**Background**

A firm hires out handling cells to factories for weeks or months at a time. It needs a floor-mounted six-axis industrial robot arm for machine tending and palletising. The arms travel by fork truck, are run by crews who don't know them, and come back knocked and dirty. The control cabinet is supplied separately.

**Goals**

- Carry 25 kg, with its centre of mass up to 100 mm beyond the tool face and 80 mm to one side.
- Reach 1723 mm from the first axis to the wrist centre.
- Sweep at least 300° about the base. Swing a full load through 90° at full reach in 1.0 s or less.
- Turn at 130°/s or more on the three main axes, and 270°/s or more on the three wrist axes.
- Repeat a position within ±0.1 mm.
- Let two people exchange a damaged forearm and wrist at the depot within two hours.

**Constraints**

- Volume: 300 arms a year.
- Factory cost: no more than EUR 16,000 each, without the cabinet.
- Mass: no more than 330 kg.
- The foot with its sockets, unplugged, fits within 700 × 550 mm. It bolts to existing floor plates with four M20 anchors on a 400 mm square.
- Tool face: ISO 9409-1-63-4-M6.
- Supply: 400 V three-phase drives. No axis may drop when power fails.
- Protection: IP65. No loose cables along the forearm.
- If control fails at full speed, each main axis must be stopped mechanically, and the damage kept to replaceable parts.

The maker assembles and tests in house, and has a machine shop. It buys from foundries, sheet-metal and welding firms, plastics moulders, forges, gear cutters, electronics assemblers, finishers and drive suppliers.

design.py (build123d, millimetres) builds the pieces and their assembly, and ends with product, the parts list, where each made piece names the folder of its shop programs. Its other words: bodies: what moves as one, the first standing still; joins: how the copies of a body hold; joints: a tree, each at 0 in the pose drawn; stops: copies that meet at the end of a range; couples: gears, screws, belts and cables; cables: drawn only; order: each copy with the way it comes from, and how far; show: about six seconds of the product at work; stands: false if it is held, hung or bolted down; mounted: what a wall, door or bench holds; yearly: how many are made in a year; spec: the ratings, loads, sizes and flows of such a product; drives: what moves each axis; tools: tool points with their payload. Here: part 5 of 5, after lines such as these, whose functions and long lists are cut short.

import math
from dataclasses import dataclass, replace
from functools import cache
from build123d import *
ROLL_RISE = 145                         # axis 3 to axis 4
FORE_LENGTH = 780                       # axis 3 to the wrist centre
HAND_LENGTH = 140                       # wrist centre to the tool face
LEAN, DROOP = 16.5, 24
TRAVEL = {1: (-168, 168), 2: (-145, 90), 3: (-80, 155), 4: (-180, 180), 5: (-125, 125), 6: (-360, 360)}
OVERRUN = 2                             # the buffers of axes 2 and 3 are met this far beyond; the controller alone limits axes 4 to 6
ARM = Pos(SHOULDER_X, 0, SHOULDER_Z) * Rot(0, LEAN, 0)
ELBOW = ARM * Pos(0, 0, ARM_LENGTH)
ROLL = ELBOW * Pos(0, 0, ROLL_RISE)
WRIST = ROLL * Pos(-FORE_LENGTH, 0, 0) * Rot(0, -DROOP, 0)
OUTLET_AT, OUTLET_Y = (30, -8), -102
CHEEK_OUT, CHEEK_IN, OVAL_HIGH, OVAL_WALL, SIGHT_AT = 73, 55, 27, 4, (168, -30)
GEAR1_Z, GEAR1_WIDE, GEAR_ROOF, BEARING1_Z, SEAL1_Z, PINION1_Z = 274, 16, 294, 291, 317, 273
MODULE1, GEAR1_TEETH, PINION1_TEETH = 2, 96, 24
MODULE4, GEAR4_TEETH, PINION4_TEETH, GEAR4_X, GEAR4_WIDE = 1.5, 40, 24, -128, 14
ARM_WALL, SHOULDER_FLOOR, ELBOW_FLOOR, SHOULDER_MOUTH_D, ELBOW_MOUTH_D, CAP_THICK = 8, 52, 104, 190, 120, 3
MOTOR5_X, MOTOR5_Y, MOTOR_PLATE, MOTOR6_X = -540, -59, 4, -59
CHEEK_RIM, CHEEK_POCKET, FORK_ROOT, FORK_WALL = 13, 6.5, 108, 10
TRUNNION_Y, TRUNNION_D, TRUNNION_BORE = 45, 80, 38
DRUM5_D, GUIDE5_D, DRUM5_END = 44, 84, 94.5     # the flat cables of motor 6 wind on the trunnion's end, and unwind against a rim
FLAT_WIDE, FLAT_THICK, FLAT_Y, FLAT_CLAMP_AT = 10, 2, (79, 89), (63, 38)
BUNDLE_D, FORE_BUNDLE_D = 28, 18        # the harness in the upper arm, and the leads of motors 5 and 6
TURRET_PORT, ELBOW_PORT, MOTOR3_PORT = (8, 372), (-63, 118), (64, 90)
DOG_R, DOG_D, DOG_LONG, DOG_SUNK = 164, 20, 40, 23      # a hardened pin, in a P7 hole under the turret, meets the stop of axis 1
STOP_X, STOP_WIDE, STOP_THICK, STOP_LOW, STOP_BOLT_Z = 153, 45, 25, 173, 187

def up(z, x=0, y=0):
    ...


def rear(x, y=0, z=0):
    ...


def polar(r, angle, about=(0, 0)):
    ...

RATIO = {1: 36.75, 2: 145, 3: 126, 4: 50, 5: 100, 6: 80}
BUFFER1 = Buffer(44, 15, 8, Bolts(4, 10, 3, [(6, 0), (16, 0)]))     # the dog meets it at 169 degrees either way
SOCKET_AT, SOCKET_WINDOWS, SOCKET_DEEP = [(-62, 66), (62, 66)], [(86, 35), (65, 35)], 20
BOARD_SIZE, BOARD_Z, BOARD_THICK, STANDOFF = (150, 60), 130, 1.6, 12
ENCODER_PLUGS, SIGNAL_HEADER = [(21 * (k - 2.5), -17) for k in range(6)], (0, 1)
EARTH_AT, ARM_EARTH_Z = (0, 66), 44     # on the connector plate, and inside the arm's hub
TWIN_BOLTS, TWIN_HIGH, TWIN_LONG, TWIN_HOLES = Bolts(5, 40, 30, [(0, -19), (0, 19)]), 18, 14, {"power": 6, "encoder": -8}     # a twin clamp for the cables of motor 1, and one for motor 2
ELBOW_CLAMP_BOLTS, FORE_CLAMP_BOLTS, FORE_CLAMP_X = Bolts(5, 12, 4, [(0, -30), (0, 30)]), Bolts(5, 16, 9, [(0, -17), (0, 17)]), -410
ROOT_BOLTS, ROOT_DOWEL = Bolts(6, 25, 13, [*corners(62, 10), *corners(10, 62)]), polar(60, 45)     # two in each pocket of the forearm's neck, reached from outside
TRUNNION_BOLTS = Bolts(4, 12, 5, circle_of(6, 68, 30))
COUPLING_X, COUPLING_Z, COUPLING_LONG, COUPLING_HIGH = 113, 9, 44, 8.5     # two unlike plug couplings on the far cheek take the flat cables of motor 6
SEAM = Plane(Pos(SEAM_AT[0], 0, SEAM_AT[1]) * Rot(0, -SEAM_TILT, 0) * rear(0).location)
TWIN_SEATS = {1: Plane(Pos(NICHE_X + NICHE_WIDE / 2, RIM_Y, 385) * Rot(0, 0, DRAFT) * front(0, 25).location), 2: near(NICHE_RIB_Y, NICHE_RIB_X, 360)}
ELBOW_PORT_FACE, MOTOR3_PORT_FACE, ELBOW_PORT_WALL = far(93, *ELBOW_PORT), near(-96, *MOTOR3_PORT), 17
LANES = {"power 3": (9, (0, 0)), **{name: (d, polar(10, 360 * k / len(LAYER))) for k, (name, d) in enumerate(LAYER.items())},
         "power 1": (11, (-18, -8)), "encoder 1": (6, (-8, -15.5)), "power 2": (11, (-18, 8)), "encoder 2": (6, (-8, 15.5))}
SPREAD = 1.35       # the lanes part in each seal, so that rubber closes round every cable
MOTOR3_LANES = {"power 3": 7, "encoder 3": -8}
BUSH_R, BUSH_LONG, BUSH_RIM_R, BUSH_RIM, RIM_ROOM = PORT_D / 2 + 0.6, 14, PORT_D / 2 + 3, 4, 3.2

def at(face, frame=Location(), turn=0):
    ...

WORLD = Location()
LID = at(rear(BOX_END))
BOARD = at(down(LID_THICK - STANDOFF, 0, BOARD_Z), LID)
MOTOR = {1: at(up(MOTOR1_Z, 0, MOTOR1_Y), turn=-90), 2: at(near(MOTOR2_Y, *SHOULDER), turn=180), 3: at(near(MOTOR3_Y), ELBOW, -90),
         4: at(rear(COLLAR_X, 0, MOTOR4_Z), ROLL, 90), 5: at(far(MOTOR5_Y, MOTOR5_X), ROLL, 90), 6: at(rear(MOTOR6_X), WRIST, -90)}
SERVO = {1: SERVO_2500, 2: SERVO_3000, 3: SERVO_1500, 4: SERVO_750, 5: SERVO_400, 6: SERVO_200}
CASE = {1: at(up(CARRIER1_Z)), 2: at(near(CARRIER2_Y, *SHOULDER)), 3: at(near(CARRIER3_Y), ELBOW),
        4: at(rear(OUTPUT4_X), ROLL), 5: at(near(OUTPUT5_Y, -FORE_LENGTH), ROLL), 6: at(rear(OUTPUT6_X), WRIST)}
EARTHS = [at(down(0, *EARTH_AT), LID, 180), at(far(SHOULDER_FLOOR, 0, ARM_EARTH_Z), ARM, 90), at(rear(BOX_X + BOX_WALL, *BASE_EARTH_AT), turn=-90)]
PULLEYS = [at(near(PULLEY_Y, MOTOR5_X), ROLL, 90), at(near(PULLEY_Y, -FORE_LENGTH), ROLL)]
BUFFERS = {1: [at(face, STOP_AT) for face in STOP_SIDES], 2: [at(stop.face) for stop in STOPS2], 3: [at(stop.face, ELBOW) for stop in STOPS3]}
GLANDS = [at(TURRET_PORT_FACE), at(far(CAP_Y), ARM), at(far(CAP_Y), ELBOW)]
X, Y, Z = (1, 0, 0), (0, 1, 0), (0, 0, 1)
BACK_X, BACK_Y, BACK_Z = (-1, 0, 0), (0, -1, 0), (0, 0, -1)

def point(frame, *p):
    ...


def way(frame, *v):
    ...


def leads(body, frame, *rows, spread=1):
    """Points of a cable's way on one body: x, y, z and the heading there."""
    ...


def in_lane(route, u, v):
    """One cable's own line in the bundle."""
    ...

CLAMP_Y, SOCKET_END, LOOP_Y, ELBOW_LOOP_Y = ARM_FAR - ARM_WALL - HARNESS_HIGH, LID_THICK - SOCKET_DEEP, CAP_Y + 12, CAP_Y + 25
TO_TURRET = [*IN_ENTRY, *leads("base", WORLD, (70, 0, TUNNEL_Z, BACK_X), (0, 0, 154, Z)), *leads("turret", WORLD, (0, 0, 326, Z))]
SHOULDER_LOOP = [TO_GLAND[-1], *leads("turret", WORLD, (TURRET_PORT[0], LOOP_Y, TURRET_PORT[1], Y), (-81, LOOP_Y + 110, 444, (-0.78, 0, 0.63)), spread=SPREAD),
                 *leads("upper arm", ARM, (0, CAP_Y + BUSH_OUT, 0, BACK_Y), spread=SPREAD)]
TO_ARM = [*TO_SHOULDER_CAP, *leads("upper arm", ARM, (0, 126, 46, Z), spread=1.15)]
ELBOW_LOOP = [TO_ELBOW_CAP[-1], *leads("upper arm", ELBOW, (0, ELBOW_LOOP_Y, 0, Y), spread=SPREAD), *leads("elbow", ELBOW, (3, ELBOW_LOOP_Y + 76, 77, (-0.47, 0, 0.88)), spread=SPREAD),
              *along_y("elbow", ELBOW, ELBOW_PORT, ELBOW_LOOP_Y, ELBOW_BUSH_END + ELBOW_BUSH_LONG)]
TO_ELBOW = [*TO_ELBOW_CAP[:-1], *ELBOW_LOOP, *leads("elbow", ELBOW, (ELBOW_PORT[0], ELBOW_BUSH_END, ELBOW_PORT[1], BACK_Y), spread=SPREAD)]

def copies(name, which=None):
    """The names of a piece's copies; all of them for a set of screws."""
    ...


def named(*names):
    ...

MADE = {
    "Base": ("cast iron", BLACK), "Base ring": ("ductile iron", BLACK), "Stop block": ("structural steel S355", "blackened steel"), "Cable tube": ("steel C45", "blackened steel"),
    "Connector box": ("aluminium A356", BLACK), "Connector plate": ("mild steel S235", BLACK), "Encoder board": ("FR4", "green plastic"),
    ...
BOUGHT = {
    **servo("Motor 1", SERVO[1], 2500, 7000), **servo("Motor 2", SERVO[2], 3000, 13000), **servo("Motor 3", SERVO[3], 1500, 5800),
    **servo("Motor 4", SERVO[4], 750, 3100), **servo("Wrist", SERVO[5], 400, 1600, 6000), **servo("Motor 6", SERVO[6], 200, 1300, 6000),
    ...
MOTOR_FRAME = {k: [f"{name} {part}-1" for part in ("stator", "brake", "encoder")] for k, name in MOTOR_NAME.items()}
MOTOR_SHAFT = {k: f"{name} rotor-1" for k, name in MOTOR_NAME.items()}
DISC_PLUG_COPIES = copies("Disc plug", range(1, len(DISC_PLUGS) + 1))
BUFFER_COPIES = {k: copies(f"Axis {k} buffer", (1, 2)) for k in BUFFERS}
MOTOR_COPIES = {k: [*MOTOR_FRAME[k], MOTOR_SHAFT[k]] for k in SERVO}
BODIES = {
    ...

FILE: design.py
    "turret": named("Turret", "Reducer 1 case", "Case 1 O-ring", "Case 1 screw", "Gear bearing outer", "Tube seal", "Stop dog", *DISC_PLUG_COPIES, *MOTOR_FRAME[1], "Motor 1 screw", "Motor O-ring-1",
                    "Cable bracket", "Bracket screw", "Cable clamp", "Clamp screw", "Grease plug-1", "Grease plug-2", "Grease plug-5", "Reducer 2 case", "Case 2 O-ring", "Case 2 screw",
                    "Cable gland-1", "Cable bush-1", "Gland screw-1", "Gland screw-2", "Twin clamp-1", "Twin clamp-2", "Twin clamp screw",
                    *MOTOR_FRAME[2], "Motor 2 screw", "Motor 2 O-ring", *BUFFER_COPIES[2], "Buffer 2 screw"),
    "centre gear": named("Centre gear", "Reducer 1 input", "Centre gear screw", "Gear bearing inner"),
    "rotor 1": named("Motor 1 rotor", "Turret pinion", "End washer-1", "Pinion screw-1"),
    "rotor 2": named("Motor 2 rotor", "Reducer 2 input", "Input 2 screw"),
    "upper arm": named("Upper arm", "Reducer 2 carrier", "Carrier 2 O-ring", "Carrier 2 screw", "Carrier dowel-2", "Reducer 3 carrier", "Carrier 3 O-ring", "Carrier 3 screw", "Carrier dowel-3",
                       "Arm plug-1", "Arm plug-2", "Harness clamp-1", "Harness clamp-2", "Harness screw", "Grease plug-3", "Grease plug-4", "Shoulder cap-1", "Shoulder cap-2", "Shoulder cap screw",
                       "Elbow cap-1", "Elbow cap-2", "Elbow cap screw", "Cable gland-2", "Cable gland-3", *copies("Gland screw", range(3, 7)), "Cable bush-2", "Elbow cap bush",
                       "Toothed washer-2", "Earth lug-2", "Earth washer-2", "Earth screw-2"),
    "elbow": named("Elbow housing", "Reducer 3 case", "Case 3 O-ring", "Case 3 screw", *MOTOR_FRAME[3], "Motor 3 screw", "Motor O-ring-2", "Elbow cover", "Elbow cover screw", "Hatch", "Hatch screw",
                   "Side cap", "Side cap screw", "User socket", "Valve pad screw", "Grease plug-6", "Elbow cable bush", "Small cable bush", "Collar", "Collar screw", "Collar dowel", "Collar diamond pin", "Eye plate", "Eye plate screw",
                   "Eye bolt", "Reducer 4 case", "Case 4 screw", "Seal ring", "Seal ring screw", "Roll seal", *MOTOR_FRAME[4], "Motor 4 screw", "Motor 4 O-ring", "Case 4 O-ring",
                   "Sleeve seal", "Grease plug-7", "Grease plug-8", "Elbow clamp", "Elbow clamp screw", *BUFFER_COPIES[3], "Buffer 3 screw"),
    "rotor 3": named("Motor 3 rotor", "Reducer 3 input", "Input 3 screw"),
    "roll gear": named("Roll gear", "Reducer 4 input", "Roll gear screw"),
    "rotor 4": named("Motor 4 rotor", "Roll pinion", "End washer-2", "Pinion screw-2"),
    "forearm": named("Forearm", "Roll flange", "Root screw", "Root dowel", "Reducer 4 output", "Output 4 screw", "Cable sleeve", "Sleeve liner", "Oval cover-1", "Oval cover-2", "Oval cover screw",
                     "Cover plug-1", "Cover plug-2", "Reducer 5 case", "Cheek screw", "Bearing housing", "Wrist bearing outer", *MOTOR_FRAME[5], "Motor 5 screw", "Motor plate", "Motor plate screw",
                     *copies("Washer", range(1, 5)), "Jack pin", "Jack bolt", "Jack nut", "Belt", "Output dowel-1", "Sleeve O-ring", "Forearm clamp", "Forearm clamp screw",
                     "Lead coupling", "Signal coupling", "Coupling screw", "Flat cable clamp", "Flat clamp screw", "Bearing cap", "Bearing cap screw", "Pulley bearing outer", "Circlip"),
    "rotor 5": named("Wrist rotor-1", "Motor pulley", "Pulley flange-1", "Pulley screw-1"),
    "wrist pulley": named("Reducer 5 input", "Wrist pulley", "Pulley flange-2", "Pulley screw-2", "Pulley bearing inner", "Pilot bearing inner"),
    "wrist": named("Wrist housing", "Reducer 5 output", "Output 5 screw", "Wrist bearing inner", "Wrist nose", "Nose screw", *MOTOR_FRAME[6], "Motor 6 screw", "Reducer 6 case", "Flange housing", "Case 6 screw",
                   "Output dowel-2", "Pilot bearing outer", "Motor 6 O-ring", "Trunnion", "Trunnion screw", "Flat cable bush"),
    "rotor 6": named("Motor 6 rotor", "Reducer 6 input", "Small end washer", "Input 6 screw"),
    "flange": named("Tool flange", "Reducer 6 output", "Flange screw", "Output dowel-3"),
}
# The wrist bearing's inner ring slides on its trunnion, and the pilot bearing's outer ring in its seat.
# The standoffs are self-clinching, and the arm plugs also catch by their lips
PRESSED = [("Ring dowel-1", "Base-1"), ("Cable entry-1", "Base-1"), ("Carrier dowel-1", "Base ring-1"), ("Carrier dowel-2", "Upper arm-1"), ("Carrier dowel-3", "Upper arm-1"), ("Collar dowel-1", "Elbow housing-1"),
           ("Collar diamond pin-1", "Elbow housing-1"), ("Jack pin-1", "Forearm-1"), ("Arm plug-1", "Upper arm-1"), ("Arm plug-2", "Upper arm-1"), ("Tube seal-1", "Turret-1"), ("Roll seal-1", "Seal ring-1"),
           ("Gear bearing inner-1", "Centre gear-1"), ("Gear bearing outer-1", "Turret-1"), ("Wrist bearing outer-1", "Bearing housing-1"), ("Flat cable bush-1", "Trunnion-1"),
           ("Cable bush-1", "Cable gland-1"), ("Cable bush-2", "Cable gland-2"), ("Elbow cap bush-1", "Cable gland-3"), ("Sleeve liner-1", "Cable sleeve-1"),
           ("Stop dog-1", "Turret-1"), ("Tube liner-1", "Cable tube-1"), ("Sleeve seal-1", "Collar-1"), ("Pulley bearing outer-1", "Bearing cap-1"), ("Pilot bearing inner-1", "Reducer 5 input-1"),
           ("Output dowel-1", "Roll flange-1"), ("Root dowel-1", "Roll flange-1"), ("Output dowel-2", "Wrist housing-1"), ("Output dowel-3", "Tool flange-1"),
           *[(copy, "Turret-1") for copy in DISC_PLUG_COPIES], ("Cover plug-1", "Oval cover-1"), ("Cover plug-2", "Oval cover-2"),
           ("Elbow cable bush-1", "Elbow housing-1"), ("Small cable bush-1", "Elbow housing-1"), *[(copy, "Connector plate-1") for copy in copies("Standoff", range(1, 5))]]


def hinge(name, on, moves, frame, axis, travel=None, pose=0):
    return {"name": name, "type": "hinge", "on": on, "moves": moves, "at": point(frame, 0, 0, 0), "axis": way(frame, *axis), **({"range": [t - pose for t in travel]} if travel else {})}


JOINTS = [
    hinge("axis 1", "base", "turret", CASE[1], Z, TRAVEL[1]), hinge("axis 2", "turret", "upper arm", ARM, Y, TRAVEL[2], LEAN), hinge("axis 3", "upper arm", "elbow", ELBOW, Y, TRAVEL[3]),
    hinge("axis 4", "elbow", "forearm", CASE[4], Z, TRAVEL[4]), hinge("axis 5", "forearm", "wrist", WRIST, Y, TRAVEL[5], -DROOP), hinge("axis 6", "wrist", "flange", CASE[6], Z, TRAVEL[6]),
    hinge("centre gear", "turret", "centre gear", at(up(GEAR1_Z)), Z), hinge("rotor 1", "turret", "rotor 1", MOTOR[1], Z), hinge("rotor 2", "turret", "rotor 2", MOTOR[2], BACK_Z),
    hinge("rotor 3", "elbow", "rotor 3", MOTOR[3], BACK_Z), hinge("roll gear", "elbow", "roll gear", at(rear(GEAR4_X), ROLL), Z), hinge("rotor 4", "elbow", "rotor 4", MOTOR[4], Z),
    hinge("wrist pulley", "forearm", "wrist pulley", PULLEYS[1], BACK_Z), hinge("rotor 5", "forearm", "rotor 5", MOTOR[5], Z), hinge("rotor 6", "wrist", "rotor 6", MOTOR[6], Z),
]
DOG_MEETS = round(180 - math.degrees(math.asin((STOP_THICK / 2 + BUFFER1.high + DOG_D / 2) / DOG_R)), 1)
STOPS = [{"joint": f"axis {k}", "at": angle - pose, "between": [pad, buffer]}
         for k, pad, pose, over in ((1, "Stop dog-1", 0, DOG_MEETS - TRAVEL[1][1]), (2, "Upper arm-1", LEAN, OVERRUN), (3, "Upper arm-1", 0, OVERRUN))
         for angle, buffer in zip((TRAVEL[k][0] - over, TRAVEL[k][1] + over), BUFFER_COPIES[k])]


def through_reducer(follows, k, sign, output):
    return {"follows": follows, "drive": f"axis {k}", "ratio": sign * RATIO[k], "between": named(f"Reducer {k} input", f"Reducer {k} {output}"), "unit": True}


COUPLES = [
    through_reducer("centre gear", 1, 1, "carrier"), through_reducer("rotor 2", 2, 1, "carrier"), through_reducer("rotor 3", 3, -1, "carrier"),
    through_reducer("roll gear", 4, -1, "output"), through_reducer("wrist pulley", 5, -1, "output"), through_reducer("rotor 6", 6, -1, "output"),
    {"follows": "rotor 1", "drive": "centre gear", "ratio": -GEAR1_TEETH / PINION1_TEETH, "between": named("Turret pinion", "Centre gear")},
    {"follows": "rotor 4", "drive": "roll gear", "ratio": -GEAR4_TEETH / PINION4_TEETH, "between": named("Roll pinion", "Roll gear")},
    {"follows": "rotor 5", "drive": "wrist pulley", "between": named("Motor pulley", "Wrist pulley"), "belt": "Belt-1"},
]
# rated and peak N m: the motor's torque times the ratio at 74 to 84%, or the reducer's rating where that is less; degrees a second
RATINGS = {1: (980, 2450, 170), 2: (1100, 2700, 150), 3: (412, 1029, 190), 4: (99, 280, 300), 5: (87, 204, 330), 6: (33, 73, 450)}


def put(frame, side, travel, *names):
    return {"put": named(*names), "from": way(frame, *side), "travel": travel}


def stretch_on(*names):
    return {"put": named(*names), "in_place": "opened"}


def group(name, first, *steps):
    return {"group": name, "steps": [{"put": named(*first)}, *steps]}


def cycloid(k, *more):
    return group(f"reducer {k}", [f"Reducer {k} case", f"Reducer {k} carrier", *more], stretch_on(f"Case {k} O-ring"), put(CASE[k], BACK_Z, 10, f"Carrier {k} O-ring"))


def buffers_on(k):
    return [step for n, place in enumerate(BUFFERS[k], 1) for step in (put(place, Z, 8, f"Axis {k} buffer-{n}"), put(place, Z, 45, *copies(f"Buffer {k} screw", (2 * n - 1, 2 * n))))]


def by_way(frame, names, *moves):
    return {"put": names, "path": [[round(c * length, 2) for c in way(frame, *side)] for side, length in moves]}


def gland_on(n, bush):
    return [put(GLANDS[n - 1], Z, 120, bush), put(GLANDS[n - 1], Z, 120, f"Cable gland-{n}"), put(GLANDS[n - 1], Z, 120, *copies("Gland screw", (2 * n - 1, 2 * n)))]


# Every screw goes in with sealing thread locker, every cover, cap and lap on liquid gasket. The harness is drawn in before the covers go on, each joint at mid travel;
# the caps' halves, bushes, glands and clamps are closed round it. Motor 6 is plugged in through the wrist's open side before the trunnion goes on.
# Axes 1 to 4 are filled with grease last. None of these is a step here
ORDER = [
    {"put": ["Base-1"]}, put(WORLD, Z, 30, "Ring dowel"), put(WORLD, Z, 40, "Base ring"), put(WORLD, Z, 80, "Ring screw"), put(WORLD, Z, 70, "Carrier dowel-1"),
    group("stop", ["Stop block"], *buffers_on(1)), put(WORLD, X, 60, "@stop"), put(WORLD, X, 70, "Stop screw"), put(WORLD, Y, 30, "Grease plug-9"),
    group("turret", ["Turret"], put(WORLD, BACK_Z, 90, "Tube seal"), cycloid(1, "Reducer 1 input"),
          group("gear", ["@reducer 1"], put(WORLD, Z, 30, "Centre gear"), put(WORLD, Z, 50, "Centre gear screw"), put(WORLD, Z, 30, "Gear bearing inner", "Gear bearing outer")),
          put(WORLD, BACK_Z, 80, "@gear"), put(WORLD, BACK_Z, 80, "Case 1 screw"), put(WORLD, BACK_Z, 70, "Stop dog"), put(WORLD, Z, 20, *DISC_PLUG_COPIES), *buffers_on(2),
          put(WORLD, BACK_Y, 30, "Grease plug-1"), put(WORLD, BACK_Y, 140, "Grease plug-2"), put(WORLD, Y, 120, "Grease plug-5"), *gland_on(1, "Cable bush-1")),
    put(WORLD, Z, 80, "@turret"), put(WORLD, BACK_Z, 220, "Carrier 1 screw"),
    group("tube", ["Cable tube"], put(WORLD, Z, 180, "Tube O-ring")), put(WORLD, BACK_Z, 340, "@tube"), put(WORLD, BACK_Z, 190, "Tube screw"),
    by_way(WORLD, ["Tube liner-1"], (Z, 26), (BACK_Y, 220)),
    by_way(at(TWIN_SEATS[1]), ["Twin clamp-1"], (Z, 5), (X, 160)), by_way(at(TWIN_SEATS[1]), copies("Twin clamp screw", (1, 2)), (Z, 44), (X, 160)),
    put(WORLD, BACK_Y, 180, "Twin clamp-2"), put(WORLD, BACK_Y, 190, *copies("Twin clamp screw", (3, 4))),
    group("motor 1", MOTOR_COPIES[1], put(WORLD, BACK_Z, 60, "Motor O-ring-1"), put(WORLD, BACK_Z, 60, "Turret pinion"), put(WORLD, BACK_Z, 30, "End washer-1"), put(WORLD, BACK_Z, 40, "Pinion screw-1")),
    by_way(WORLD, ["@motor 1"], (Z, 66), (BACK_Y, 140)), put(WORLD, Z, 340, "Motor 1 screw"),
    put(WORLD, Y, 220, "Cable bracket"), put(WORLD, Y, 230, "Bracket screw"), put(WORLD, X, 130, "Cable clamp"), put(WORLD, BACK_Y, 270, "Clamp screw"),
    cycloid(2), put(WORLD, Y, 300, "@reducer 2"), put(WORLD, Y, 280, "Case 2 screw"),
    group("upper arm", ["Upper arm"], put(ARM, BACK_Y, 150, "Harness clamp-1", "Harness clamp-2"), put(ARM, Y, 30, "Harness screw"), put(ARM, BACK_Y, 90, "Arm plug-1", "Arm plug-2"),
          put(ARM, BACK_Y, 90, "Carrier dowel-2", "Carrier dowel-3"), put(ARM, Y, 140, "Grease plug-3", "Grease plug-4"),
          *[put(ARM, Y, 140, f"{name}-2") for name in ("Toothed washer", "Earth lug", "Earth washer", "Earth screw")]),
    put(ARM, Y, 230, "@upper arm"), put(ARM, Y, 240, "Carrier 2 screw"),
    group("motor 2", MOTOR_COPIES[2], put(WORLD, Y, 70, "Motor 2 O-ring"), put(WORLD, Y, 70, "Reducer 2 input"), put(WORLD, Y, 40, "Input 2 screw")),
    put(WORLD, BACK_Y, 230, "@motor 2"), put(WORLD, BACK_Y, 270, "Motor 2 screw"),
    group("elbow", ["Elbow housing"], put(ELBOW, BACK_X, 30, "Collar dowel", "Collar diamond pin"), put(ELBOW, Y, 40, "Valve pad screw"), put(ELBOW, BACK_Y, 80, "Small cable bush", "Grease plug-6"),
          cycloid(3), put(ELBOW, Y, 110, "@reducer 3"), put(ELBOW, Y, 90, "Case 3 screw")),
    put(ELBOW, BACK_Y, 440, "@elbow"), put(ELBOW, Y, 190, "Carrier 3 screw"),
    group("motor 3", MOTOR_COPIES[3], put(ELBOW, Y, 60, "Motor O-ring-2"), put(ELBOW, Y, 60, "Reducer 3 input"), put(ELBOW, Y, 80, "Input 3 screw")),
    put(ELBOW, BACK_Y, 380, "@motor 3"), put(ELBOW, BACK_Y, 290, "Motor 3 screw"),
    group("roll drive", ["Collar"], put(ROLL, BACK_X, 70, "Sleeve seal"), put(ROLL, Z, 40, "Grease plug-7"), put(ROLL, BACK_Z, 40, "Grease plug-8"),
          group("reducer 4", ["Reducer 4 case", "Reducer 4 output", "Reducer 4 input"], stretch_on("Case 4 O-ring"), put(ROLL, X, 20, "Roll gear"), put(ROLL, X, 30, "Roll gear screw")),
          put(ROLL, BACK_X, 70, "@reducer 4"), put(ROLL, BACK_X, 80, "Case 4 screw"),
          group("seal ring", ["Seal ring"], put(ROLL, BACK_X, 20, "Roll seal")), put(ROLL, BACK_X, 60, "@seal ring"), put(ROLL, BACK_X, 70, "Seal ring screw"),
          group("motor 4", MOTOR_COPIES[4], put(ROLL, BACK_X, 50, "Roll pinion"), put(ROLL, BACK_X, 20, "End washer-2"), put(ROLL, BACK_X, 30, "Pinion screw-2")),
          put(ROLL, X, 20, "Motor 4 O-ring"), put(ROLL, X, 20, "Elbow clamp"), put(ROLL, X, 80, "Elbow clamp screw"),
          put(ROLL, X, 60, "@motor 4"), put(ROLL, X, 170, "Motor 4 screw"), put(ROLL, BACK_Z, 50, "Eye plate"), put(ROLL, BACK_Z, 60, "Eye plate screw", "Eye bolt")),
    put(ROLL, BACK_X, 300, "@roll drive"), put(ROLL, BACK_X, 150, "Collar screw"), *buffers_on(3), put(ELBOW, Y, 130, "Elbow cable bush"),
    put(ROLL, BACK_X, 20, "Sleeve O-ring"), group("sleeve", ["Cable sleeve"], put(ROLL, BACK_X, 120, "Sleeve liner")), put(ROLL, BACK_X, 120, "@sleeve"),
    group("roll flange", ["Roll flange"], put(ROLL, X, 20, "Output dowel-1"), put(ROLL, BACK_X, 20, "Root dowel")), put(ROLL, BACK_X, 40, "@roll flange"), put(ROLL, BACK_X, 50, "Output 4 screw"),
    put(ROLL, BACK_X, 40, "Forearm"), *[by_way(ROLL, [copy], (BACK_X, ROOT_BOLTS.length + 3), ((0, -y, z), 60)) for copy, (y, z) in zip(copies("Root screw"), ROOT_BOLTS.spots)],
    put(ROLL, Y, 140, "Forearm clamp"), put(ROLL, BACK_Y, 40, "Forearm clamp screw"), put(ROLL, Y, 30, "Lead coupling", "Signal coupling", "Flat cable clamp"), put(ROLL, Y, 40, "Coupling screw", "Flat clamp screw"),
    group("wrist", ["Wrist housing"], put(ROLL, BACK_Y, 20, "Output dowel-2")),
    put(ROLL, BACK_X, 160, "@wrist"), put(ROLL, BACK_Y, 90, "Reducer 5 case", "Reducer 5 output"), put(ROLL, BACK_Y, 70, *copies("Cheek screw", range(1, 9))),
    group("input 5", ["Reducer 5 input"], put(ROLL, Y, 20, "Pilot bearing inner", "Pilot bearing outer")), put(ROLL, BACK_Y, 60, "@input 5"),
    group("bearing cap", ["Bearing cap"], put(ROLL, Y, 20, "Pulley bearing inner", "Pulley bearing outer"), put(ROLL, Y, 20, "Circlip")),
    put(ROLL, BACK_Y, 50, "@bearing cap"), put(ROLL, BACK_Y, 50, "Bearing cap screw"), put(ROLL, Y, 150, "Output 5 screw"),
    group("motor 6", MOTOR_COPIES[6], put(WRIST, BACK_X, 40, "Motor 6 O-ring"), put(WRIST, BACK_X, 40, "Reducer 6 input"), put(WRIST, BACK_X, 20, "Small end washer"),
          put(WRIST, BACK_X, 30, "Input 6 screw"), put(WRIST, BACK_X, 50, "Wrist nose"), put(WRIST, X, 140, "Motor 6 screw")),
    put(WRIST, BACK_X, 170, "@motor 6"), put(WRIST, BACK_X, 50, "Nose screw"),
    put(ROLL, Y, 60, "Trunnion"), put(ROLL, Y, 70, "Trunnion screw", "Flat cable bush"),
    group("bearing housing", ["Bearing housing"], put(ROLL, BACK_Y, 20, "Wrist bearing inner", "Wrist bearing outer")), put(ROLL, Y, 60, "@bearing housing"), put(ROLL, Y, 50, *copies("Cheek screw", range(9, 17))),
    put(WRIST, BACK_X, 50, "Reducer 6 case", "Reducer 6 output"), put(WRIST, BACK_X, 30, "Flange housing"), put(WRIST, BACK_X, 50, "Case 6 screw"),
    group("flange", ["Tool flange"], put(WRIST, X, 20, "Output dowel-3")), put(WRIST, BACK_X, 30, "@flange"), put(WRIST, BACK_X, 40, "Flange screw"),
    put(ROLL, BACK_Y, 70, "Jack pin"),
    group("motor 5", MOTOR_COPIES[5], put(ROLL, BACK_Y, 50, "Motor plate"), put(ROLL, Y, 140, "Motor 5 screw"),
          group("jack", ["Jack bolt"], put(ROLL, BACK_X, 40, "Jack nut")), by_way(ROLL, ["@jack"], (X, 36), (BACK_Y, 40)),
          put(ROLL, BACK_Y, 40, "Motor pulley")),
    put(ROLL, BACK_Y, 170, "@motor 5"), put(ROLL, BACK_Y, 60, *copies("Washer", range(1, 5))), put(ROLL, BACK_Y, 70, "Motor plate screw"),
    put(ROLL, BACK_Y, 40, "Wrist pulley"), put(ROLL, BACK_Y, 40, "Belt"), put(ROLL, BACK_Y, 30, "Pulley flange-1", "Pulley flange-2"), put(ROLL, BACK_Y, 40, "Pulley screw-1", "Pulley screw-2"),
    put(ROLL, BACK_Y, 50, "Oval cover-1"), put(ROLL, BACK_Y, 60, *copies("Oval cover screw", range(1, 11))), put(ROLL, Y, 50, "Oval cover-2"), put(ROLL, Y, 60, *copies("Oval cover screw", range(11, 21))),
    put(ROLL, BACK_Y, 20, "Cover plug-1"), put(ROLL, Y, 20, "Cover plug-2"),
    put(ELBOW, BACK_Y, 40, "Hatch", "Side cap"), put(ELBOW, BACK_Y, 50, "Hatch screw", "Side cap screw"), put(ELBOW, BACK_Y, 40, "User socket"),
    put(at(SEAM, ELBOW), Z, 60, "Elbow cover"), put(at(SEAM, ELBOW), Z, 110, "Elbow cover screw"),
    *[by_way(ARM, [f"Shoulder cap-{n}", f"Elbow cap-{n}"], (Y, 10), (side, 130)) for n, side in ((1, Z), (2, BACK_Z))], put(ARM, Y, 80, "Shoulder cap screw", "Elbow cap screw"),
    *gland_on(2, "Cable bush-2"), *gland_on(3, "Elbow cap bush"),
    put(WORLD, X, 40, "Cable entry"), put(WORLD, X, 40, "Connector box"), put(WORLD, X, 120, "Box screw"),
    *[put(WORLD, X, 120, name) for name in ("Toothed washer-3", "Earth lug-3", "Earth washer-3", "Base earth screw")],
    group("connector plate", ["Connector plate"], put(WORLD, X, 20, *copies("Standoff", range(1, 5))), put(WORLD, X, 30, "Socket", "Signal socket"), put(WORLD, X, 40, "Socket screw", "Signal socket screw"),
          put(WORLD, BACK_X, 30, "Encoder board", "Toothed washer"), put(WORLD, BACK_X, 30, "Earth lug"), put(WORLD, BACK_X, 30, "Earth washer"),
          put(WORLD, BACK_X, 40, "Board screw", "Earth screw-1")),
    put(WORLD, X, 40, "@connector plate"), put(WORLD, X, 50, "Plate screw"),
]


def cable(d, *parts, finish="black rubber"):
    return {"d": d, "finish": finish, "through": [[body, [round(c, 1) for c in place], [round(c, 3) for c in heading]] for part in parts for body, place, heading, _ in part]}


# the cables of motors 5 and 6 loop under the elbow's cover, and run forward along axis 4 to the clamp in the forearm
TO_FOREARM = [*leads("elbow", ELBOW, (-22, 10, 118, X), (70, 44, 122, X), (106, 10, 132, (0, -1, 0.3)), (70, -22, 140, BACK_X), (-10, 0, ROLL_RISE - 3, BACK_X), (-100, 0, ROLL_RISE - 3, BACK_X)),
              *leads("forearm", ROLL, (FORE_CLAMP_X + 8, 0, 0, BACK_X), (FORE_CLAMP_X - 8, 0, 0, BACK_X))]
COUPLING_Y, COUPLING_FRONT = CHEEK_OUT - CHEEK_POCKET + COUPLING_HIGH, COUPLING_X - COUPLING_LONG / 2 - FORE_LENGTH


def to_motor5(lane, plug):
    return in_lane(TO_FOREARM, *lane) + leads("forearm", ROLL, (MOTOR5_X + plug[2], MOTOR5_Y + plug[0], 0, BACK_X))


def to_coupling(lane, z):
    """It dips under the cables of motor 5, and passes behind that motor's tail."""
    return in_lane(TO_FOREARM, *lane) + leads("forearm", ROLL, (MOTOR5_X + 24, COUPLING_Y, z - 20, BACK_X), (COUPLING_FRONT + COUPLING_LONG, COUPLING_Y, z, BACK_X))


def through_twin(k, name, before, *after):
    """The branch of motor 1 or 2: a point before its twin clamp, the clamp, and on to the plug."""
    sign = 1 if k == 1 else -1
    clamp = leads("turret", at(TWIN_SEATS[k]), *[(sign * end * TWIN_LONG / 2, TWIN_HOLES[name], TWIN_HIGH, (sign, 0, 0)) for end in (-1, 1)])
    return leads("turret", WORLD, before) + clamp + leads("turret", WORLD, *after)


def through_port3(name):
    return leads("elbow", ELBOW, *[(MOTOR3_PORT[0] + MOTOR3_LANES[name], MOTOR3_PORT_FACE.origin.Y + y, MOTOR3_PORT[1], BACK_Y) for y in (BUSH_LONG + 12, -4)])


def flat_cable(plug, rise, y, z):
    """A high-flex flat cable of motor 6, plugged at both ends. Between the bush in the trunnion and the clamp on the cheek it lies like a clock spring,
    which has room for 420 degrees and is never bent to less than 11 times its thickness."""
    inner, (x, outer), fork = (DRUM5_D + FLAT_THICK) / 2, FLAT_CLAMP_AT, ROLL * Pos(-FORE_LENGTH, 0, 0)
    on_spiral = lambda r, angle, opening: (polar(r, angle)[0], y, polar(r, angle)[1], (polar(1, angle - 90 + opening)[0], 0, polar(1, angle - 90 + opening)[1]))
    return cable(FLAT_THICK, leads("wrist", WRIST, *[(MOTOR6_X + plug[0], v, 0, Y) for v in (plug[2], TRUNNION_Y + TRUNNION_BOLTS.grip + BUSH_LONG)], *rise, on_spiral(15, 35, 30), on_spiral(inner + 0.2, -DROOP, 0)),
                 leads("forearm", fork, *[on_spiral(inner + (outer - inner) * k / 11, -90 * k, 1.6) for k in range(1, 12)], (x - 7, y, outer, X), (x + 7, y, outer, X),
                       (x + 17.5, (y + COUPLING_Y) / 2, (outer + z) / 2, (0.05, (COUPLING_Y - y) / outer, -1))), leads("forearm", ROLL, (COUPLING_FRONT, COUPLING_Y, z, X)))


# for each cable: its loop in the box, which lets the plate fold down; its way in the harness; and from there to its end
WAYS = {
    "power 1": ([(268, -125, 110, (-0.2, 0.1, 1)), (276, -71, 147, (0.2, 0.9, -0.3))], TO_TURRET,
                through_twin(1, "power", (25, -6, 367, (0.75, 0.12, 0.65)), (57, -78, 400, (0, -0.75, 0.66)), (57, -102, 409, BACK_Y))),
    "power 2": ([(275, -108, 112, (0, 0.1, 1)), (291, -45, 144, (0, 0.9, -0.5))], TO_TURRET,
                through_twin(2, "power", (-19, -27, 355, (-0.62, -0.48, 0.62)), (-135, -110, 396, (-0.5, -0.8, 0.3)), (-170, -197, 414, BACK_Y))),
    "power 3": ([(288, -76, 101, (0, 0.2, 1)), (280, -34, 126, (-0.4, 0.9, -0.3))], TO_ELBOW,
                [*leads("elbow", ELBOW, (-8, -8, 116, (1, -0.1, -0.1))), *through_port3("power 3"), *leads("elbow", ELBOW, (56, -148, 44, BACK_Z), (56, -148, 17, BACK_Z))]),
    "power 4": ([(294, -68, 96, (0.1, 0, 1)), (295, -25, 143, (-0.6, 0.8, 0))], TO_ELBOW,
                leads("elbow", ELBOW, (-47, -13, 122, (0.6, -0.8, 0.1)), (-16, -47, 164, Z), (-16, -47, 182, Z))),
    "power 5": ([(289, -62, 99, (0, 0.1, 1)), (294, -28, 122, (0, 1, -0.3))], TO_ELBOW, to_motor5((2.7, 2.7), SERVO[5].plugs[0])),
    "power 6": ([(296, -44, 89, (-0.1, 0, 1)), (298, -7, 122, (-0.3, 0.9, -0.1))], TO_ELBOW, to_coupling((-2.7, -2.7), COUPLING_Z)),
    "encoder 1": ([(265, 19, 165, (-0.4, 0.9, 0.3)), (262, 50, 145, (0.2, 0.1, -1))], TO_TURRET,
                  through_twin(1, "encoder", (35, -15, 355, (0.76, -0.13, 0.64)), (67, -76, 395, (0.24, -0.16, 0.96)), (58, -83, 450, (-0.4, 0, 0.92)), (43, -108, 473, BACK_Y))),
    "encoder 2": ([(271, 22, 157, (-0.2, 1, 0)), (277, 83, 99, (0.3, -0.2, -0.9))], TO_TURRET,
                  through_twin(2, "encoder", (-24, -20, 346, (-0.54, -0.79, 0.3)), (-146, -96, 384, (-0.6, -0.7, 0.3)), (-222, -233, 438, (-0.1, -1, 0.3)), (-183, -286, 453, X))),
    "encoder 3": ([(277, 53, 154, (0.1, 0.9, -0.4)), (281, 69, 97, (-0.2, -0.6, -0.8))], TO_ELBOW,
                  [*leads("elbow", ELBOW, (7, -11, 97, (0.9, -0.3, -0.1))), *through_port3("encoder 3"), *leads("elbow", ELBOW, (46, -152, 79, (-0.1, -0.8, -0.5)), (44.5, -194, 12, BACK_Z))]),
    "encoder 4": ([(292, 40, 139, (0, 0.9, -0.5)), (293, 52, 104, (-0.3, -0.4, -0.9))], TO_ELBOW,
                  leads("elbow", ELBOW, (-24, -19, 120, (0.8, -0.6, 0)), (20, -45, 160, Z), (20, -39, 185, Z))),
    "encoder 5": ([(277, 59, 141, (-0.4, 0.7, -0.6)), (274, 70, 122, (0.2, 0.2, -1))], TO_ELBOW, to_motor5((-4, 4), SERVO[5].plugs[1])),
    "encoder 6": ([(289, 73, 134, (-0.3, 0.6, -0.8)), (293, 76, 97, (0.3, -0.5, -0.8))], TO_ELBOW, to_coupling((4, -4), -COUPLING_Z)),
    "user": ([(285, 72, 44, (-0.2, 1, -0.1)), (277, 101, 74, (-0.2, -0.2, 1))], TO_ELBOW,
             leads("elbow", ELBOW, (-28, -10, 113, (0.8, -0.5, 0.1)), *[(OUTLET_AT[0], y, ROLL_RISE + OUTLET_AT[1], BACK_Y) for y in (-84, OUTLET_Y + 2)])),
    "earth": ([(288, 2, 44, (-0.3, 0.9, -0.4)), (274, 31, 57, (-0.4, 0.2, 0.9))], TO_ARM,
              leads("upper arm", ARM, (-22, 131, 70, (-0.6, -0.6, 0.5)), (-41, 73, 58, (0.3, -0.8, -0.6)), (-17, SHOULDER_FLOOR + 4.5, ARM_EARTH_Z, X))),
}
POWER_PIN, EARTH_PIN = SOCKET_AT[0][0] - 48, SOCKET_AT[0][0] + 37

STARTS = {**{f"power {k}": leads("base", LID, (POWER_PIN + 12 * k, SOCKET_AT[0][1], SOCKET_END, BACK_Z)) for k in SERVO},
          **{f"encoder {k}": leads("base", BOARD, (*spot, BOARD_THICK + 7, Z)) for k, spot in enumerate(ENCODER_PLUGS, 1)},
          "user": leads("base", LID, (SOCKET_AT[1][0] - 25, SOCKET_AT[1][1], SOCKET_END, BACK_Z)), "earth": leads("base", LID, (EARTH_PIN, 74, SOCKET_END, BACK_Z))}


def harness_cable(name):
    (d, (u, v)), (loop, trunk, branch) = LANES[name], WAYS[name]
    return cable(d, STARTS[name], leads("base", WORLD, *loop), in_lane(trunk, u, v), branch,
                 finish="green rubber" if name == "earth" else "black rubber")


# Supply rails, all from the controller's cabinet (left out) at the two sockets, which differ in size and gender:
#   400 V three-phase, from one servo drive an axis, at Socket-1. Rated / peak current, and the cores of its power cable:
#     motor 1 5.5 / 16 A and motor 2 7 / 20 A on 4 x 1.5 mm2; motor 3 3.5 / 10 A on 4 x 0.75 mm2; motor 4 1.7 / 5 A, motor 5 0.9 / 2.7 A and motor 6 0.5 / 1.5 A on 4 x 0.5 mm2.
#     Motor 6 is fed on from Lead coupling-1 by a flat cable of 6 x 0.25 mm2, and its encoder from Signal coupling-1 by a screened one.
#   24 V, 4 A, from each drive's brake output, at Socket-1: a pair in each power cable lifts that motor's spring brake (0.3 to 0.9 A).
#   5 V, 0.6 A, from one supply, and six serial pairs from the drives' encoder inputs, at Signal socket-1: on to J7 of the encoder board, and from J1 to J6 to encoders 1 to 6.
#     The cables' screens are earthed there.
#   3.6 V, 0.3 mA, from the board's two lithium cells, each through fuse and diode: a pair in each encoder cable keeps the turn counts while the cabinet is off.
#   24 V, 1 A, and ten signal cores, from the cabinet's I/O, at Signal socket-1: the user cable takes them to the socket on the elbow.
#   Earth, at Socket-1: to the lugs on the connector plate, on box and base, and in the upper arm, and by a core of each power cable to its motor, which bonds that link.
# The stop buttons are on cabinet and pendant: their two channels cut the drives' torque and the brake supply, so all six brakes close.
# Each drive in the cabinet guards its motor against overload by the current it gives. The arm has no fan, and works behind a fence.
# The cables are drawn end to end, without the plugs at their ends
CABLES = [
    *map(harness_cable, WAYS),
    flat_cable(SERVO[6].plugs[0], [], FLAT_Y[0], COUPLING_Z),
    flat_cable(SERVO[6].plugs[1], [(-1, 79, 6, (-0.3, 0.85, 0.45))], FLAT_Y[1], -COUPLING_Z),
    cable(8, leads("base", BOARD, (*SIGNAL_HEADER, BOARD_THICK + 7, Z)), leads("base", LID, (50, 91, -54, (0.7, -0.7, 0.1)), (SOCKET_AT[1][0] + 8, SOCKET_AT[1][1], SOCKET_END, Z))),
    cable(3.5, leads("base", LID, (0, 49, -4.5, BACK_Y), (-1, 37, -17, (-0.1, 0, -1)), (-14, 47, -32, (-0.8, 0.7, 0.1)), (EARTH_PIN, 56, SOCKET_END, Z)), finish="green rubber"),
    cable(3.5, leads("base", EARTHS[2], (0, -17, 4.5, BACK_Y)), leads("base", WORLD, (281, -16, 55, (0.8, -0.4, 0.4))), leads("base", LID, (EARTH_PIN, 65, SOCKET_END, Z)), finish="green rubber"),
    *[cable(round(SPREAD * BUNDLE_D) - 2, loop, finish="light grey rubber") for loop in (SHOULDER_LOOP, ELBOW_LOOP)],       # a loose braided sleeve guards each outside loop
]

product = {
    "name": "Six-axis industrial robot arm, 25 kg, 1723 mm reach to the wrist centre",
    "yearly": 300,
    "pieces": {**{name: {"folder": name.lower().replace(" ", "_"), "material": material, "finish": finish} for name, (material, finish) in MADE.items()}, **BOUGHT},
    "bodies": BODIES,
    "joins": [[a, b, "press"] for a, b in PRESSED],
    "joints": JOINTS,
    "stops": STOPS,
    "couples": COUPLES,
    "drives": [{"joint": f"axis {k}", "by": [MOTOR_FRAME[k][0], MOTOR_SHAFT[k]], "rated": rated, "peak": peak, "speed": speed, "brake": True} for k, (rated, peak, speed) in RATINGS.items()],
    "tools": [{"on": "Tool flange-1", "at": point(WRIST, -HAND_LENGTH, 0, 0), "payload_kg": 25}],
    "cables": CABLES,
    "order": ORDER,
    "show": [{"move": {"axis 1": 55, "axis 2": -60, "axis 3": 0, "axis 5": -20}, "seconds": 1.3},
             {"move": {"axis 2": -15, "axis 3": 20, "axis 5": -60, "axis 6": 120}, "seconds": 1},
             {"move": {"axis 1": -120, "axis 4": 150, "axis 5": 70, "axis 6": -120}, "seconds": 1.7},
             {"move": {"axis 2": -65, "axis 3": -15, "axis 4": 0, "axis 5": 0, "axis 6": -250}, "seconds": 1.2},
             {"move": {f"axis {k}": 0 for k in TRAVEL}, "seconds": 1.4}],
    "stands": False,
    "mounted": ["Base-1"],
    "spec": {"grams": 260000, "volts": 400, "ip": 65, "mates": [["Tool flange-1", "PCD 63"], ["Base-1", "holes 400"]]},
}
